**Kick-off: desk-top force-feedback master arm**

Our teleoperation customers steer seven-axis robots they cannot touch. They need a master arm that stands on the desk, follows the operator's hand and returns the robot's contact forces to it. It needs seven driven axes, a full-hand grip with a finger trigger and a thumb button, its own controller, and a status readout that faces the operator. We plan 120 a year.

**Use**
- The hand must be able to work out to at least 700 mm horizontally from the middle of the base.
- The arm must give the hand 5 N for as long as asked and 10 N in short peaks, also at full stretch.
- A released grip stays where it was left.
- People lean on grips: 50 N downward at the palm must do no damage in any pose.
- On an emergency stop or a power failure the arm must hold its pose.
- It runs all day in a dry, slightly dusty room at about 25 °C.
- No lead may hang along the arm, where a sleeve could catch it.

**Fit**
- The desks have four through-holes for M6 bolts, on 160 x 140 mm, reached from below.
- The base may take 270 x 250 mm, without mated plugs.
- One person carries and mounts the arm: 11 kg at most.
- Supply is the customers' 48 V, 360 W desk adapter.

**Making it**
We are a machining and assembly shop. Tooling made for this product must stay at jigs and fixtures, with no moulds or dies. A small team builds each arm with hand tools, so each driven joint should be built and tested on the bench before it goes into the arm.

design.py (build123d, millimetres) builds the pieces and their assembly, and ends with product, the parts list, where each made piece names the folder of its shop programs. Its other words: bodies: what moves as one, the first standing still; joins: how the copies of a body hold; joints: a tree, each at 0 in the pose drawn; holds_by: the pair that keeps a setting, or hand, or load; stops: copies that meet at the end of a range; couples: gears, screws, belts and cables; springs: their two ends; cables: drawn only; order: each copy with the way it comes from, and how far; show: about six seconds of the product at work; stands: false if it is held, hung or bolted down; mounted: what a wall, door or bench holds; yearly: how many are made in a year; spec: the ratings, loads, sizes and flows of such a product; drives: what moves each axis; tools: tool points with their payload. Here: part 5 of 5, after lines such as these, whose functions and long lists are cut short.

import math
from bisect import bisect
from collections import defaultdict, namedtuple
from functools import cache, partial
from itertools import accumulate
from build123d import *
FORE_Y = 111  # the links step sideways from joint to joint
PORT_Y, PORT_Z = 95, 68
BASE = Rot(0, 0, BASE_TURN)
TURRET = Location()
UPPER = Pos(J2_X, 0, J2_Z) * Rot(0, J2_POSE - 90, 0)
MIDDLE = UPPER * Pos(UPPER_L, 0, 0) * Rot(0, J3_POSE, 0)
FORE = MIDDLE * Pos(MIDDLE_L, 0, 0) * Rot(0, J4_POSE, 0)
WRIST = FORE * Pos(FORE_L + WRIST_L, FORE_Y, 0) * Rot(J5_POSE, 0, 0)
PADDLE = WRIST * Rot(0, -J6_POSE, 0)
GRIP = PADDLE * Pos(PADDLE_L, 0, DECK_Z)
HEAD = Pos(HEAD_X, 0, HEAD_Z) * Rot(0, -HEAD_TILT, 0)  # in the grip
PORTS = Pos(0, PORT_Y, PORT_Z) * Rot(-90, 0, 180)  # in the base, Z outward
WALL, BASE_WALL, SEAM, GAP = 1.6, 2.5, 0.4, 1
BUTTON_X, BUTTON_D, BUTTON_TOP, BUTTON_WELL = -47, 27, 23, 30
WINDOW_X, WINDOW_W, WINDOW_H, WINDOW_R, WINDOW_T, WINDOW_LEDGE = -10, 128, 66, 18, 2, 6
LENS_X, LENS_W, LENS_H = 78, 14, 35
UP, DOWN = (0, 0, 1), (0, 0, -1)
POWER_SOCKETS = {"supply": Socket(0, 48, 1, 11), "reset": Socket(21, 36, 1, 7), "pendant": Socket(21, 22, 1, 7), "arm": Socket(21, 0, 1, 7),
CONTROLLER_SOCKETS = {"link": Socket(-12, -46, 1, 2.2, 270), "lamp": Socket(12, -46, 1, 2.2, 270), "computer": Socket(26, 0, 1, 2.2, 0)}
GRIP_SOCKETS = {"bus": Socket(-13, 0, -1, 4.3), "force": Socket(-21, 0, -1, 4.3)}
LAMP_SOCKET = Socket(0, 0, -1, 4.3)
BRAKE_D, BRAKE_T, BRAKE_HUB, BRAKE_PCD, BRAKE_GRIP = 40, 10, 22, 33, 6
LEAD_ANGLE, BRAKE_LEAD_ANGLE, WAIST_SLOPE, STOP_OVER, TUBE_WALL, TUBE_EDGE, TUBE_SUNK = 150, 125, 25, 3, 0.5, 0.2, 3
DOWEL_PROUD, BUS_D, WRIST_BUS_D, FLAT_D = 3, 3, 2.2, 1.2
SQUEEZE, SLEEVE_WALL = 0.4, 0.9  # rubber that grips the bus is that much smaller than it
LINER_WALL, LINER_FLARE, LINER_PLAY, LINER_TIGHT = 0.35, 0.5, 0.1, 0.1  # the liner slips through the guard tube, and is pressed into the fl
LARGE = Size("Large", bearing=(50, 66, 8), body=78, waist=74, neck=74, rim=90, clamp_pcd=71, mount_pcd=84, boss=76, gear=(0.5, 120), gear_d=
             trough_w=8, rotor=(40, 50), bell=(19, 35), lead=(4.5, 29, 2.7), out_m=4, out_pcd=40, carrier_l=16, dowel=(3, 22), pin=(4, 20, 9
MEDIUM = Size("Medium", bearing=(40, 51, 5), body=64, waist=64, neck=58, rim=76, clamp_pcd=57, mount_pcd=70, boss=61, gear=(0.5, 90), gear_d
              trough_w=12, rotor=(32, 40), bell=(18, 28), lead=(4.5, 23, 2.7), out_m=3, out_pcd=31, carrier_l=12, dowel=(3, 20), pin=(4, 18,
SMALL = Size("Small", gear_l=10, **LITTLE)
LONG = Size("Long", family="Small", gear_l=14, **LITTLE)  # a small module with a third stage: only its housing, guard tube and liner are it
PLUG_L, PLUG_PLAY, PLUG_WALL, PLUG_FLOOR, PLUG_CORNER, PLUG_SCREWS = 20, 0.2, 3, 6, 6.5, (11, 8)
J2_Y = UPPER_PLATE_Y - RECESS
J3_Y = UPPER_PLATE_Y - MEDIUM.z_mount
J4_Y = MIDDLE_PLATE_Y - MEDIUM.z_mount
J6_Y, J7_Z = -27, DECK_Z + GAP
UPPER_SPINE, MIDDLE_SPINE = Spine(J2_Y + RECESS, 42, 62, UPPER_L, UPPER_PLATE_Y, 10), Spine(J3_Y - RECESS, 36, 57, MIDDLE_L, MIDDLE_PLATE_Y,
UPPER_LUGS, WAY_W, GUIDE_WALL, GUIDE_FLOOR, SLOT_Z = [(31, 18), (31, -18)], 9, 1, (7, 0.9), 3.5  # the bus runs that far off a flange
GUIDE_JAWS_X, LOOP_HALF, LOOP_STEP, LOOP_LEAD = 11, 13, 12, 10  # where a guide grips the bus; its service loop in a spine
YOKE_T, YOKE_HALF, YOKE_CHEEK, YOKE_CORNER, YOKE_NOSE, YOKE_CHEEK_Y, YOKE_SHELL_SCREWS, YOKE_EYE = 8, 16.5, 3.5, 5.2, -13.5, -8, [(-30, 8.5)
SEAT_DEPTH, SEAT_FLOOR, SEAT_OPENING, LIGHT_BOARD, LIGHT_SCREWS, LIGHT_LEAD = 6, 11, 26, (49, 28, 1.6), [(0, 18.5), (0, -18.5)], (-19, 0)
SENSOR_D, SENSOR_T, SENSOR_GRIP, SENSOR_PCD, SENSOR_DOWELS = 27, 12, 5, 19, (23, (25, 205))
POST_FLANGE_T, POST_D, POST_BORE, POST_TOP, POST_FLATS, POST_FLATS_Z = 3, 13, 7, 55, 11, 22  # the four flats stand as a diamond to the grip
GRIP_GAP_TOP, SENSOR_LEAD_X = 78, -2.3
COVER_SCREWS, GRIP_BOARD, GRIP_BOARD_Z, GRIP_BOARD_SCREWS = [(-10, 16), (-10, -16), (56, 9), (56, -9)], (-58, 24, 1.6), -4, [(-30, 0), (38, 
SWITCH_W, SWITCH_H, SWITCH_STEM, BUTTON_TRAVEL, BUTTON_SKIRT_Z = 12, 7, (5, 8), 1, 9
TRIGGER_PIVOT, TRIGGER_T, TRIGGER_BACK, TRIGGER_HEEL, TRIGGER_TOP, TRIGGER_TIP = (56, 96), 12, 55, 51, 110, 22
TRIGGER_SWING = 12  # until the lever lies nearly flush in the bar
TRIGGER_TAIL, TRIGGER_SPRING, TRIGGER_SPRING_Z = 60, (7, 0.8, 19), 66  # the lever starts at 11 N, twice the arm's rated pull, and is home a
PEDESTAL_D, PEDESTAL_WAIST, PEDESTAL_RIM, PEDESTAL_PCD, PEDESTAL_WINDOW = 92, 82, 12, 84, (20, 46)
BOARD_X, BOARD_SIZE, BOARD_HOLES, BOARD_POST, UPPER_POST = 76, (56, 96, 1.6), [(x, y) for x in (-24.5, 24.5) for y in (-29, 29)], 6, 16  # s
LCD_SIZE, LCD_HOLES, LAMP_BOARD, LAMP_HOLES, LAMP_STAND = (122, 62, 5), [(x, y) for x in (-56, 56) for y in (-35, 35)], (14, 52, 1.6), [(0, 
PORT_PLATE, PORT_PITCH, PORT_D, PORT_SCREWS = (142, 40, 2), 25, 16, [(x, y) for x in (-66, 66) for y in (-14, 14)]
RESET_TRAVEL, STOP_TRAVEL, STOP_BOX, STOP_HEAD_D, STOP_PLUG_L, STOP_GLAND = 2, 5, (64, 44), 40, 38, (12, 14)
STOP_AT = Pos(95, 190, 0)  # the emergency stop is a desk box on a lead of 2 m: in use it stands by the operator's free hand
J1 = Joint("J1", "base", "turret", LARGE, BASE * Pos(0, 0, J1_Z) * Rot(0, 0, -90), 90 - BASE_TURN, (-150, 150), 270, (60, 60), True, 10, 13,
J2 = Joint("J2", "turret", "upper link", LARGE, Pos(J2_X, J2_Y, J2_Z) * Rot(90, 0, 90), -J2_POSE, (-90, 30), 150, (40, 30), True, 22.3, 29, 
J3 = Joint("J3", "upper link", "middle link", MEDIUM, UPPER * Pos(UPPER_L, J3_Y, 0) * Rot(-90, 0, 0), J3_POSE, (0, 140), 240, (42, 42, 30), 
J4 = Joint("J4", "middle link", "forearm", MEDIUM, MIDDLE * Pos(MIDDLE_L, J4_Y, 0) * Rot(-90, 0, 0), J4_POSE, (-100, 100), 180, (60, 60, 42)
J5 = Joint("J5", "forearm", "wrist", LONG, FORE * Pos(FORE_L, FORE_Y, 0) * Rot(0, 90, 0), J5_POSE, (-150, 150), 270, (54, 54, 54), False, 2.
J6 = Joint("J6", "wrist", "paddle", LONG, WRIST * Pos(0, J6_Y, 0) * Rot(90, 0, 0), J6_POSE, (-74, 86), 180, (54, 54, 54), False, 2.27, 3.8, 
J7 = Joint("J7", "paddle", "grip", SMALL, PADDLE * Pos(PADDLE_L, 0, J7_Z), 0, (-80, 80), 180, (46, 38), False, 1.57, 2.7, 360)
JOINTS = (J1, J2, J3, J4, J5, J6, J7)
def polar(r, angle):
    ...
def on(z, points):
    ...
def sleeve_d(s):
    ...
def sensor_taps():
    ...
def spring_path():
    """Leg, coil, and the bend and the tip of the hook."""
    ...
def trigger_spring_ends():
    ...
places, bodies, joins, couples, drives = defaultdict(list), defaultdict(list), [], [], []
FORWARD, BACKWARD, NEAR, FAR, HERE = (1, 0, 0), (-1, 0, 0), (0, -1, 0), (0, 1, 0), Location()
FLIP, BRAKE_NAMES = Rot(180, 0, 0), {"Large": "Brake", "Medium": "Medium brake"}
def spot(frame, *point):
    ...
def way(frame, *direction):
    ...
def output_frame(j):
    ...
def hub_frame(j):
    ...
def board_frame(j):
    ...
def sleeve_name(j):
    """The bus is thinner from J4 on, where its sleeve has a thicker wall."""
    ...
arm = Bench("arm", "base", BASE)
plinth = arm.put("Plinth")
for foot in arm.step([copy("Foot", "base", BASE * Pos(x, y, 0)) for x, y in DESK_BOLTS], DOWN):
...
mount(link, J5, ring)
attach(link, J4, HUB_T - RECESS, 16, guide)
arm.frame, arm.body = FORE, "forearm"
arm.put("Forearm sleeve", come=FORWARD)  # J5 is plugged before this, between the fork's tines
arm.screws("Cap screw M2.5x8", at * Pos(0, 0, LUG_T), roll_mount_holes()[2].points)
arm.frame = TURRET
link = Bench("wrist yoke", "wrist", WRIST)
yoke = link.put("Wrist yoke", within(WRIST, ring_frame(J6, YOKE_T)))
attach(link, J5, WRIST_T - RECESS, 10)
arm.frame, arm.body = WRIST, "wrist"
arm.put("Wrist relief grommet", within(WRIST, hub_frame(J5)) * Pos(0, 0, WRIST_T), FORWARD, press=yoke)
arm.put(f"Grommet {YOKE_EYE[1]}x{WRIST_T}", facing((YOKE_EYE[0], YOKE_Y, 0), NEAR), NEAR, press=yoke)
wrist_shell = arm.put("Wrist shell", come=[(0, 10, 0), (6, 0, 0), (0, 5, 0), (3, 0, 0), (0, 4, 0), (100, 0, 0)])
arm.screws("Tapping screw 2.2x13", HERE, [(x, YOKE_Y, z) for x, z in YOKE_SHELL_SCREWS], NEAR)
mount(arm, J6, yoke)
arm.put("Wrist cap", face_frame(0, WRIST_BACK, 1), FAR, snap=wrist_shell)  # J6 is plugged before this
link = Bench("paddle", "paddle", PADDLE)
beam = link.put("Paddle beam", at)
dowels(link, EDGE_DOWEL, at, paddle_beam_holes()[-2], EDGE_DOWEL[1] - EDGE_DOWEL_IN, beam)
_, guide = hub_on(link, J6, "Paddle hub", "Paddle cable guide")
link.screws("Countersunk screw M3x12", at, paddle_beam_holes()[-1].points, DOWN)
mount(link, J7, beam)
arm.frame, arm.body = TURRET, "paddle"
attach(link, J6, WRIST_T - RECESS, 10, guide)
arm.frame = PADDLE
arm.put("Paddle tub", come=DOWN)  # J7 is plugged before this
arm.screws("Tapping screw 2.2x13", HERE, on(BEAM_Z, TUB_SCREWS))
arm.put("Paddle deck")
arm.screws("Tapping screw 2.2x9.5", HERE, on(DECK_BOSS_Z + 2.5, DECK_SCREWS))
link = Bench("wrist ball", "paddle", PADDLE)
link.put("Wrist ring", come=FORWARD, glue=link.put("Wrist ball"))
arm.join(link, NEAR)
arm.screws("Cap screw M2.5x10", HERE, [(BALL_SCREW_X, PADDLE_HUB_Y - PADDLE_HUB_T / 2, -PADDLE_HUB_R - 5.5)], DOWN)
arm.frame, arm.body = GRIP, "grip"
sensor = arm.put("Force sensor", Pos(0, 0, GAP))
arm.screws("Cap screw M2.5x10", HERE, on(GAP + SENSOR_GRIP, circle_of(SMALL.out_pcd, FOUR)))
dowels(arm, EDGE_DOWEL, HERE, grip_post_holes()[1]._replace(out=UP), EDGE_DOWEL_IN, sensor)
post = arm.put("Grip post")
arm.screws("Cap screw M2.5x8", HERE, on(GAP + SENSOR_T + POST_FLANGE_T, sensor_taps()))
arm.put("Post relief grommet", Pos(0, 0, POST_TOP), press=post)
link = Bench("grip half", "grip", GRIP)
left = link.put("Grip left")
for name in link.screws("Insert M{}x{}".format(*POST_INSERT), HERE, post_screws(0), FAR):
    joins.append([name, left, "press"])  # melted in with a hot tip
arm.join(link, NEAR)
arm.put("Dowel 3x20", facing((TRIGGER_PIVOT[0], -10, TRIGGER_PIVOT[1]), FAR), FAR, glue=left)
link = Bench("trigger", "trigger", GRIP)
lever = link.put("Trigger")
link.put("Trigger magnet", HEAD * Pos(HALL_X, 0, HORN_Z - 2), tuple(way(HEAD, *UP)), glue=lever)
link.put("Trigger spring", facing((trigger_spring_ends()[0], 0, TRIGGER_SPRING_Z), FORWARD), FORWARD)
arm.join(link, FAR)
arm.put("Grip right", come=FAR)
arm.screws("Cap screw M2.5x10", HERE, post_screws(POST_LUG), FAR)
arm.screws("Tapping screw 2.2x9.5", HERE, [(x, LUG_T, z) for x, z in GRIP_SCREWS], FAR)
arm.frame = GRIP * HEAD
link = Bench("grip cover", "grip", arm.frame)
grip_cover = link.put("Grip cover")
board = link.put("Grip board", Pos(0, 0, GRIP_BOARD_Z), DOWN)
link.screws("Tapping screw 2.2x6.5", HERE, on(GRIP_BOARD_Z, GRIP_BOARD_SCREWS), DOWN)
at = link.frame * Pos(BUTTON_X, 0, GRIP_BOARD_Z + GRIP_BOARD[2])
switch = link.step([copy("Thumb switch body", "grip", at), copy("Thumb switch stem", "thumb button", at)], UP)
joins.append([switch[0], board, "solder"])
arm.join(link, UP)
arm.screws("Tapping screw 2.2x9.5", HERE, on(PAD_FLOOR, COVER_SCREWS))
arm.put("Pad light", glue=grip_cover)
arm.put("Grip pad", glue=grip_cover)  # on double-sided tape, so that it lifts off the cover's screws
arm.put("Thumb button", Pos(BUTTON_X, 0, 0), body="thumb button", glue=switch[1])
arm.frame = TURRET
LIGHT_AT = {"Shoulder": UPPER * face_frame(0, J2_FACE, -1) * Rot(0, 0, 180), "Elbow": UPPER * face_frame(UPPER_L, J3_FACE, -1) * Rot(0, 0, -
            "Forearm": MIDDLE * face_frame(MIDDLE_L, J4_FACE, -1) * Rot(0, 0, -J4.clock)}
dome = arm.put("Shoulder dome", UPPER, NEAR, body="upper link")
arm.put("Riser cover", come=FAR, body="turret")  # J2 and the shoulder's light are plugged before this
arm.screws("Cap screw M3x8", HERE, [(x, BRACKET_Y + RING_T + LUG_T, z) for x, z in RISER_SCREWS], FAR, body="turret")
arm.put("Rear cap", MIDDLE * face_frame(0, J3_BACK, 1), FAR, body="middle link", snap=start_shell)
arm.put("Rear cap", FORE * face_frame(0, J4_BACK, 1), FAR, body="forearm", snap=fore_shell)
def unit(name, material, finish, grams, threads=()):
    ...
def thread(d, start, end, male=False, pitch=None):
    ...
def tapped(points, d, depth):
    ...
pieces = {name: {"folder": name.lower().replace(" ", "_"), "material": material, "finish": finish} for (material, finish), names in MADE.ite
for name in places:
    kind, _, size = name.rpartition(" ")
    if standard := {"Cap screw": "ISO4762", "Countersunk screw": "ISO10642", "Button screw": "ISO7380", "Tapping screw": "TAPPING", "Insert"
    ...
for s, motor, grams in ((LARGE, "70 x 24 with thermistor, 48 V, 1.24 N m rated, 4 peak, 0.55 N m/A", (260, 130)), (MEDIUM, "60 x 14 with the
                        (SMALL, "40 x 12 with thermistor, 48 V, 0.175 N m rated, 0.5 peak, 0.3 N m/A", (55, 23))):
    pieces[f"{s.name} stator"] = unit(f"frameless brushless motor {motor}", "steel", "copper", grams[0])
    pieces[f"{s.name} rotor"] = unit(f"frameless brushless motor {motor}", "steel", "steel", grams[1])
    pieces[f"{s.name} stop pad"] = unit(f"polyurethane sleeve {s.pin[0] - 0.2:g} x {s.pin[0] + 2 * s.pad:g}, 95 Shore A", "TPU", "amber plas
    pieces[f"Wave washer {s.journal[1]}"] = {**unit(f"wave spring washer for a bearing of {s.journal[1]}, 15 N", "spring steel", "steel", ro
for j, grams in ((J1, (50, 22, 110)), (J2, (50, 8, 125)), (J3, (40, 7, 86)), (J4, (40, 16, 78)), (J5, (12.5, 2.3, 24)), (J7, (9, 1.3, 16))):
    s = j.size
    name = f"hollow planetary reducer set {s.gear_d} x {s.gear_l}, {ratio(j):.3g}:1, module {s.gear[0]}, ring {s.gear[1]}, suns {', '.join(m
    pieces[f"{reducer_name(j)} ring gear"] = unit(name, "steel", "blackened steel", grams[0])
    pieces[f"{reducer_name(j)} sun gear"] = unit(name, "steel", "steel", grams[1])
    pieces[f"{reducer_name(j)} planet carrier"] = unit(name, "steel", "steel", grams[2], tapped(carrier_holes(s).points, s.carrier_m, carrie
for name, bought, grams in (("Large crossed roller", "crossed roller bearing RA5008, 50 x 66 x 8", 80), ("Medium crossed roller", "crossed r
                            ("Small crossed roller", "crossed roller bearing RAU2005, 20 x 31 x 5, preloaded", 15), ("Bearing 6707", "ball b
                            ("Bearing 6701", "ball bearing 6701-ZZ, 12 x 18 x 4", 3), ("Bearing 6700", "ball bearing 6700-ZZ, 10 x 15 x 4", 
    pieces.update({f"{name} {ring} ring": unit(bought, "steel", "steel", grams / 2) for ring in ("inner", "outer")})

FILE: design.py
for s, pairs, grams in ((LARGE, 32, (2.2, 5)), (SMALL, 16, (1, 3))):
    pieces[f"{s.kind} motor magnet ring"] = unit(f"encoder magnet ring {s.magnet[1]}, bonded ferrite, 14 poles as the motor", "steel", "blackened steel", grams[0])
    pieces[f"{s.kind} output magnet ring"] = unit(f"nonius encoder disc {s.disc}, two tracks of {pairs} and {pairs - 1} pole pairs on a steel back", "steel", "blackened steel", grams[1])
for s in (LARGE, MEDIUM, SMALL, LONG):
    pieces[f"{s.name} liner"] = unit(f"UHMW polyethylene sleeve {s.liner:g} x {LINER_WALL}, flanged at one end", "HDPE", "white plastic", round(-s.z_board * s.guard / 350, 1))
for j, bus in ((J1, BUS_D), (J4, WRIST_BUS_D), (J5, WRIST_BUS_D)):
    pieces[sleeve_name(j)] = {**unit(f"silicone cable sleeve {bus - SQUEEZE:g} x {sleeve_d(j.size):g}", "silicone", "black rubber", 0.05), "flexible": True}
for name, slip in zip(BRAKE_NAMES.values(), (1.5, 0.9)):
    brake = f"spring-applied pin brake with slip clutch 40 x 10, {slip} N m, 48 V 4 W to release, 1 W to hold"
    pieces.update({f"{name} body": unit(brake, "steel", "blackened steel", 58), f"{name} hub": unit(brake, "steel", "steel", 12)})
PANEL_THREAD, RESET_THREAD = ([thread(PORT_D, (0, 0, 0), (0, 0, -10), True, pitch)] for pitch in (1.5, 1))
# Motor windings, reducer sets, brakes and force sensor are ordered to these sizes and ratings, which are not read from a catalogue
SWITCH = "push switch 12 x 12, spring return, 12 V 50 mA"
STOP, RESET = "emergency stop switch in a desk box, mushroom 40, latching, two NC contacts, 60 V 1 A", "push switch 16 mm, spring return, one NO contact, 60 V 1 A"

pieces.update({
    "Bearing 6802 inner ring": {"bought": "BEARING 6802"},
    "Bearing 6802 outer ring": {"bought": "BEARING 6802"},
    "Foot": unit("rubber foot 30 x 6 with a steel sleeve for M6, self-adhesive", "rubber", "black rubber", 6),
    "Computer": unit("single-board computer 85 x 56 with storage and heat sink, 5 V 5 W", "FR4", "green plastic", 60),
    "Display": unit("TFT display module 4.6 inch, 5 V 1 W", "glass", "black plastic", 70),
    "USB socket": unit("USB panel socket M16 with lead", "brass", "nickel", 16, PANEL_THREAD),
    "Ethernet socket": unit("Ethernet panel socket M12 X-coded with lead", "brass", "nickel", 18, PANEL_THREAD),
    "Stop socket": unit("panel socket M12, 5 poles, 60 V 4 A", "brass", "nickel", 16, [*PANEL_THREAD, thread(12, (0, 0, 7), (0, 0, 1), pitch=1)]),
    "Stop plug": unit("cable plug M12, 5 poles, on the emergency stop's lead", "PA6", "black plastic", 12, [thread(12, (0, 0, 7), (0, 0, 2), True, 1)]),
    "Power socket": unit("power panel socket M12 T-coded, 63 V 12 A", "brass", "nickel", 18, PANEL_THREAD),
    "Reset button body": unit(RESET, "PA6", "black plastic", 7, RESET_THREAD),
    "Reset button head": unit(RESET, "PA6", "blue plastic", 1.5),
    "Stop button body": unit(STOP, "PA6", "yellow plastic", 85),
    "Pin collar": unit("shaft collar 4 x 8 x 5", "steel", "blackened steel", 1.4),
    "Stop button head": unit(STOP, "PA6", "red plastic", 14),
    **{name: unit(f"panel nut M16 x {pitch}", "brass", "nickel", 3, [thread(PORT_D, (0, 0, 3), (0, 0, 0), pitch=pitch)]) for name, pitch in (("Panel nut", 1.5), ("Reset button nut", 1))},
    "Turret relief grommet": unit(f"slit rubber relief grommet 12x8 for a bundle of {BUS_D}", "rubber", "black rubber", 1),
    "Wrist relief grommet": unit(f"slit rubber relief grommet 8x5 for a bundle of {WRIST_BUS_D}", "rubber", "black rubber", 0.3),
    "Light relief grommet": unit(f"slit rubber relief grommet 12x3.5 for a lead of {FLAT_D}", "rubber", "black rubber", 0.6),
    "Force sensor": unit("six-axis force and torque sensor 27 x 12, 250 N, 6 N m, 5 V, CAN", "aluminium", "stainless steel", 27, tapped(on(SENSOR_T, sensor_taps()), 2.5, 6.5)),
    "Thumb switch body": unit(SWITCH, "PA6", "black plastic", 1.2),
    "Thumb switch stem": unit(SWITCH, "PA6", "black plastic", 0.3),
    "Post relief grommet": unit(f"slit rubber relief grommet 7x4 for two leads, {WRIST_BUS_D} and {FLAT_D}", "rubber", "black rubber", 0.2),
    "Trigger magnet": {"bought": "MAGNET 4x2"},
})

Corner = namedtuple("Corner", "body at")
BEND = 3.2  # bends are that many diameters in radius


def path(body, frame, *points):
    return [Corner(body, (frame * Pos(*p)).position) for p in points]


def cable(d, cores, corners, finish="black rubber"):
    """A cable from the first corner to the last, bent round those between."""
    ways = [(b.at - a.at).normalized() for a, b in zip(corners, corners[1:])]
    through = [(corners[0].body, corners[0].at, ways[0])]
    for corner, before, after in zip(corners[1:], ways, ways[1:]):
        half = math.radians(before.get_angle(after)) / 2
        reach, bulge = BEND * d * math.tan(half), BEND * d * (1 / math.cos(half) - 1)
        middle = [(corner.body, corner.at + (after - before).normalized() * bulge, (before + after).normalized())] if half > 0.5 else []
        through += [(corner.body, corner.at - before * reach, before), *middle, (corner.body, corner.at + after * reach, after)]
    through.append((corners[-1].body, corners[-1].at, ways[-1]))
    return {"d": d, "cores": cores, "finish": finish, "through": [[body, [round(v, 2) for v in at], [round(v, 4) for v in heading]] for body, at, heading in through]}


def mouth(socket, thickness, out=0):
    """The point of a board where a lead leaves that socket, or that far out from it."""
    x, y = polar(out, socket.toward) if socket.toward is not None else (0, 0)
    high = socket.high + (out if socket.toward is None else 0)
    return socket.x + x, socket.y + y, thickness + high if socket.side > 0 else -high


def plug(j, name, *outs):
    return path(j.on, board_frame(j), *(mouth(j.size.sockets[name], j.size.board[2], out) for out in outs))


def bus_lead(j, cores, corners):
    """From a drive board's outlet, through its eye and the guard tube, and round those corners to the next board."""
    s = j.size
    return cable(BUS_D if cores > 6 else WRIST_BUS_D, cores, plug(j, "out", 0) + path(j.on, board_frame(j), (0, 0, s.board[2] + s.eye_rise)) + corners)


def hub_bend(j):
    return path(j.moves, output_frame(j), (0, 0, SLOT_Z))


def service_loop(j, frame, spine, level):
    """One loose turn in a spine, from and to that level. It lets the bus's end be drawn out of the next drum to take its housing."""
    start, side = spine.start + PLUG_L + LOOP_LEAD / 2, math.copysign(LOOP_HALF, level - spine.y)
    turn = [(start + k * LOOP_STEP, spine.y + y * side, z * LOOP_HALF) for k, (y, z) in enumerate(((1, 1), (-1, 1), (-1, -1), (1, -1), (1, 1)))]
    return path(j.moves, frame, (start - LOOP_LEAD, level, 0), *turn, (turn[-1][0] + LOOP_LEAD, level, 0))


def motor_lead(j):
    s = j.size
    x, y = polar(s.lead[1], -LEAD_ANGLE)
    return cable(s.lead[2], 5, path(j.on, board_frame(j), (x, y, s.z_board - s.z_back + s.winding), (x, y, -s.sockets["motor"].high)) + plug(j, "motor", 0), "red plastic")


def brake_lead(j):
    socket, level = j.size.sockets["brake"], BRAKE_T / 2 - j.size.post_l
    side, clear = polar(BRAKE_D / 2, BRAKE_LEAD_ANGLE), polar(BRAKE_D / 2 + 5, BRAKE_LEAD_ANGLE)
    return cable(FLAT_D, 2, path(j.on, board_frame(j), (*side, level), (*clear, level), (*clear, -socket.high)) + plug(j, "brake", 0), "blue plastic")


def light_lead(j, name):
    """Its loop lets the light board hang aside while it is plugged."""
    low = j.size.board[2] + 4
    loop = path(j.on, board_frame(j), (-25, -9, low), (-21, -22, low), (-7, -20, low)) + path(j.on, LIGHT_AT[name], (-13, -11, -SEAT_FLOOR + 1.2), (*LIGHT_LEAD, -SEAT_FLOOR + 0.5), (*LIGHT_LEAD, -SEAT_DEPTH))
    return cable(FLAT_D, 2, plug(j, "light", 0, 7) + loop, "yellow plastic")


def base_plug(side, socket, *outs):
    return path("base", BASE * Pos(side * BOARD_X, 0, BOARD_Z), *(mouth(socket, BOARD_SIZE[2], out) for out in outs))


def power_plug(name, *levels):
    socket = POWER_SOCKETS[name]
    return base_plug(-1, socket, *(z and z - BOARD_Z - BOARD_SIZE[2] - socket.high for z in levels))


def port(name, back, out):
    return path("base", BASE * PORTS * PORT_AT[name], (0, 0, -back), (0, 0, -back - out))


def grip_plug(name, *outs):
    return path("grip", GRIP * HEAD * Pos(0, 0, GRIP_BOARD_Z), *(mouth(GRIP_SOCKETS[name], GRIP_BOARD[2], out) for out in outs))


in_base, in_computer = partial(path, "base", BASE), partial(path, "base", BASE * Pos(BOARD_X, 0, COMPUTER_Z))
WINDOW_Z, in_head = PEDESTAL_WINDOW[1], partial(path, "grip", GRIP * HEAD)
J3_BOARD_Y, J4_BOARD_Y = (y + MEDIUM.z_board - MEDIUM.board[2] - MEDIUM.sockets["in"].high for y in (J3_Y, J4_Y))

# Rails. 48 V, 7.5 A comes from a 360 W desk adapter at the power socket, through the power board's fuse of 8 A. From there:
#   motor rail 48 V, 6.3 A fused, through a soft-start transistor and the contacts of two force-guided relays. All drives together take 5.8 A at rated torque and speed, and the controller keeps them to 6;
#   logic rail 48 V, 1 A fused, which stays on after a stop; 5 V, 3 A from the power board's converter, for controller board, computer, display and lamp;
#   brake line 48 V, 0.34 A, from the logic rail through a second contact of each relay, so that a stop applies the brakes whatever the motors and processors do;
#   stop circuit 48 V, 0.25 A fused, which is not on the bus;
#   7 V, 0.3 A for the gates, 5 V and 3.3 V on each drive board, and 5 V, 0.3 A and 3.3 V on the grip board, made there from the logic rail.
# Each relay holds itself by its own contact through one channel of the emergency stop, one in its coil's plus and the other in its minus, so that a short between the channels drops both.
# Only the reset button pulls them in, and only if the break contacts of both have closed. The controller reads that, and can drop them.
# Dropped, either relay shorts the motor rail through 4.7 ohms. Every motor then brakes through its bridge's diodes, without power, and the wrist sinks at under 60 degrees a second.
# The bus runs from the power board to J1's drive board, and on from board to board through each guard tube, to the grip board: eight cores of AWG 24 up to J4 (two for the motor rail, two returns, logic rail,
# brake line, CAN pair), six of AWG 26 up to J7, and five of AWG 28, without the motor rail, to the grip board. Its contacts bear 3 A (1 A at the grip board), and each core of the motor rail leaves a big drive board through a fuse of 3 A.
# Its cores are fine-stranded, in a braided sleeve, and have a tenth to spare in the lined guard tube, between the clamp on a board and the guide or grommet that grips it on that joint's output.
# Each length runs in one piece from board to board, and ends in keyed, latching Molex Pico-Lock plugs (pitch 1.5: housings 504051-0801 and -0601, contacts 504052); at the grip board in a JST SH plug.
# No plug passes a joint: the far end is threaded with its crimped contacts loose in a draw sleeve, through the board's eye, the liner and the next link. Its housing goes on at the next inlet,
# and the length is tested core by core before it is plugged. To take a link off, the contacts are released from that housing.
# The inlets are reached from below (J1), behind the riser cover (J2), the lit caps (J3, J4), the forearm sleeve, the wrist cap and the paddle tub.
# Each motor (3 A at peak in J1 to J4, 1 A in the wrist) hangs on its own board's bridge of six 100 V transistors, with a shunt in each phase. Its lead has two more cores for the winding's thermistor,
# by which the board turns the current down.
# Both encoders of a joint are chips on that board: one reads the output's nonius disc, the other the motor's ring. Both are finely poled, so that neither's field reaches the other's chip.
# The brakes of J1 to J4 (48 V, 85 mA) take the brake line through a transistor on their drive boards, which pulses them down to 1 W once they are open. The three light boards hang on the boards of J2, J3 and J4.
# Force sensor (5 V, CAN) and thumb switch end on the grip board, which carries the trigger's Hall chip and the pad's 20 LEDs. There is no fan.
cables = [
    cable(4, 2, port("Power socket", 15, 20) + power_plug("supply", PORT_Z, 0)),
    cable(3, 2, port("Reset button body", 26, 11) + power_plug("reset", PORT_Z, 0), "blue plastic"),
    cable(5, 4, path("base", BASE * PORTS * PORT_AT["Stop socket"], (0, 0, STOP_PLUG_L)) + in_base((-PORT_PITCH, 165, PORT_Z), (-PORT_PITCH, 190, STOP_GLAND[1])) + path("base", BASE * STOP_AT, (-STOP_BOX[0] / 2 - STOP_GLAND[0], 0, STOP_GLAND[1]))),
    cable(3, 4, port("Stop socket", 15, 14) + power_plug("pendant", PORT_Z, 0), "yellow plastic"),
    cable(4, 4, port("USB socket", 15, 16) + in_computer((9, 66, 5), (9, 42.5, 5)), "grey plastic"),
    cable(4, 8, port("Ethernet socket", 15, 22) + in_computer((-16, 58, 8), (-16, 42.5, 8)), "grey plastic"),
    cable(3, 9, power_plug("link", 0, WINDOW_Z) + in_base((-35, -64, WINDOW_Z)) + base_plug(1, CONTROLLER_SOCKETS["link"], 18, 0)),
    cable(FLAT_D, 8, base_plug(1, CONTROLLER_SOCKETS["computer"], 0, 8) + in_computer((34, 0, 6), (25, 0, 6)), "grey plastic"),
    cable(FLAT_D, 15, in_computer((0, -41, 3), (0, -58, 3)) + path("base", FACET_AT * Pos(WINDOW_X, 0, LCD_Z), (44, 0, -18), (44, 0, -3)), "grey plastic"),
    cable(FLAT_D, 2, base_plug(1, CONTROLLER_SOCKETS["lamp"], 0, 24) + path("base", FACET_AT * Pos(LENS_X, 0, LAMP_Z), *(mouth(LAMP_SOCKET, LAMP_BOARD[2], out) for out in (12, 0))), "yellow plastic"),
    cable(BUS_D, 8, power_plug("arm", 0, WINDOW_Z) + in_base((-30, 0, WINDOW_Z)) + plug(J1, "in", 14, 0)),
    bus_lead(J1, 8, path("turret", TURRET, (0, 0, 198), (32, 22, 212), (33, 82, 214), (7, 83, 236), (7, 83, 254)) + plug(J2, "in", 20, 0)),
    bus_lead(J2, 8, hub_bend(J2) + service_loop(J2, UPPER, UPPER_SPINE, J2_Y - SLOT_Z)
             + path("upper link", UPPER, (186, J2_Y - SLOT_Z, 0), (202, J3_BOARD_Y - 0.9, 0), (217, J3_BOARD_Y - 0.9, 0), (217, J3_BOARD_Y - 0.9, 24.5)) + plug(J3, "in", 17.5, 0)),
    bus_lead(J3, 8, hub_bend(J3) + service_loop(J3, MIDDLE, MIDDLE_SPINE, J3_Y + SLOT_Z) + path("middle link", MIDDLE, (146, 44, 0), (161, J4_BOARD_Y, 0)) + plug(J4, "in", 0)),
    bus_lead(J4, 6, hub_bend(J4) + path("forearm", FORE, (46, J4_Y + SLOT_Z, 0), (66, FORE_Y - 23.5, 0)) + plug(J5, "in", 12, 0)),
    bus_lead(J5, 6, path("wrist", WRIST, (YOKE_EYE[0], 0, 0), (YOKE_EYE[0], 33.5, 0)) + plug(J6, "in", 0)),
    bus_lead(J6, 6, hub_bend(J6) + path("paddle", PADDLE, (38, J6_Y - SLOT_Z, 0), (46, -14, 0), (54, 4, -16), (56, 4, -35)) + plug(J7, "in", 16, 0)),
    bus_lead(J7, 5, path("grip", GRIP, (0, 0, 92)) + in_head((-33, -12, -15), (-49, -8, -12), (-49, 9, -12), (-30, 9, -16)) + grip_plug("bus", 9, 0)),
    *(motor_lead(j) for j in JOINTS),
    *(brake_lead(j) for j in JOINTS if j.brake),
    light_lead(J3, "Elbow"),
    light_lead(J4, "Forearm"),
    cable(FLAT_D, 2, plug(J2, "light", 0, 10) + path("turret", board_frame(J2), (0, -2.6, 5.5), (0, -2.6, -20), (0, -2.9, -45)) + path("upper link", UPPER, (0, -1, -2.6), (0, -7, 0), (0, -17, 0))
          + path("upper link", LIGHT_AT["Shoulder"], (-8, 6.5, -20), (-8, 6.5, -3.2), (*LIGHT_LEAD, LIGHT_BOARD[2] + FLAT_D / 2 - SEAT_DEPTH)), "yellow plastic"),
    cable(FLAT_D, 4, path("grip", GRIP, (-POST_BORE / 2, 0, GAP + SENSOR_T / 2), (SENSOR_LEAD_X, 0, GAP + SENSOR_T / 2 + 1.6), (SENSOR_LEAD_X, 0, POST_TOP + 3), (-6, 0, POST_TOP + 11), (-7, 0, 88))
          + in_head((-38, -3, -19), (-50, -3, -17), (-49, 5.5, -17), (-34, 4, -19)) + grip_plug("force", 6, 0), "grey plastic"),
]

SPRING_LEGS, PALM = spring_path(), spot(GRIP, 63, 0, 55)  # the hand holds the front bar, with its fingers on the trigger
product = {
    "name": "Force-feedback master arm",
    "yearly": 120,
    "pieces": pieces,

    "bodies": dict(bodies),
    "joins": joins,  # glue on a round seat is retaining compound; machine screws are grade 12.9 or 10.9, set with medium thread locker
    "joints": [  # the controller also keeps the far links off the base and the desk
        *({"name": j.name, "type": "hinge", "on": j.on, "moves": j.moves, "at": spot(j.seat, 0, 0, 0), "axis": way(j.seat, *UP), "range": [v - j.pose for v in j.limits]} for j in JOINTS),
        *({"name": f"{j.name} rotor", "type": "hinge", "on": j.on, "moves": f"{j.name} rotor", "at": spot(j.seat, 0, 0, j.size.z_stack), "axis": way(j.seat, *UP)} for j in JOINTS),
        {"name": "trigger", "type": "hinge", "on": "grip", "moves": "trigger", "at": spot(GRIP, TRIGGER_PIVOT[0], 0, TRIGGER_PIVOT[1]), "axis": way(GRIP, *NEAR), "range": [0, TRIGGER_SWING]},
        {"name": "thumb button", "type": "slide", "on": "grip", "moves": "thumb button", "at": spot(GRIP * HEAD, BUTTON_X, 0, 0), "axis": way(GRIP * HEAD, *DOWN), "range": [0, BUTTON_TRAVEL], "holds_by": switch},
        {"name": "reset button", "type": "slide", "on": "base", "moves": "reset button", "at": spot(BASE * PORTS, 0, 0, 0), "axis": way(BASE * PORTS, *DOWN), "range": [0, RESET_TRAVEL], "holds_by": ["Reset button body-1", "Reset button head-1"]},
        {"name": "stop button", "type": "slide", "on": "base", "moves": "stop button", "at": spot(BASE * STOP_AT, 0, 0, STOP_BOX[1]), "axis": list(DOWN), "range": [0, STOP_TRAVEL], "holds_by": stop},
    ],
    "stops": [{"joint": "trigger", "at": at, "between": [lever, left]} for at in (0, TRIGGER_SWING)],
    "couples": couples,
    "drives": drives,
    "springs": [{"copy": "Balance spring-1", "from": ["turret", spot(hub_frame(J2), *SPRING_LEGS[0] @ 0)], "to": ["upper link", spot(hub_frame(J2), *SPRING_LEGS[-1] @ 1)]},
                {"copy": "Trigger spring-1", "from": ["trigger", spot(GRIP, trigger_spring_ends()[0], 0, TRIGGER_SPRING_Z)], "to": ["grip", spot(GRIP, trigger_spring_ends()[1], 0, TRIGGER_SPRING_Z)]}],
    "tools": [{"on": left, "at": PALM, "payload_kg": 0.5}],  # 5 N at the palm
    "cables": cables,
    "order": arm.steps,
    "stands": False,
    "mounted": [plinth],  # four M6 bolts come up through desk, feet and plinth into the ballast
    "show": [
        {"move": {"J1": -25, "J2": 15, "J3": -20, "J4": -10, "J6": 15}, "seconds": 1.3},
        {"move": {"J1": 15, "J2": -12, "J3": -25, "J4": 25, "J5": -25, "J6": 30, "J7": 30}, "seconds": 1.4},
        {"move": {"trigger": TRIGGER_SWING, "thumb button": BUTTON_TRAVEL}, "seconds": 0.4},
        {"move": {"J1": -60, "J2": 35, "J3": -10, "J4": -45, "J5": 50, "J6": -20, "J7": -50}, "seconds": 1.6},
        {"move": {"trigger": 0, "thumb button": 0}, "seconds": 0.4},
        {"move": {j.name: 0 for j in JOINTS}, "seconds": 1.4},
    ],
    "spec": {
        "grams": 8400,
        "volts": 48,
        "watts": 360,
        "loads": [{"on": left, "newtons": 50, "way": [0, 0, -1], "at": PALM}],  # a hand that leans on the grip
    },
}
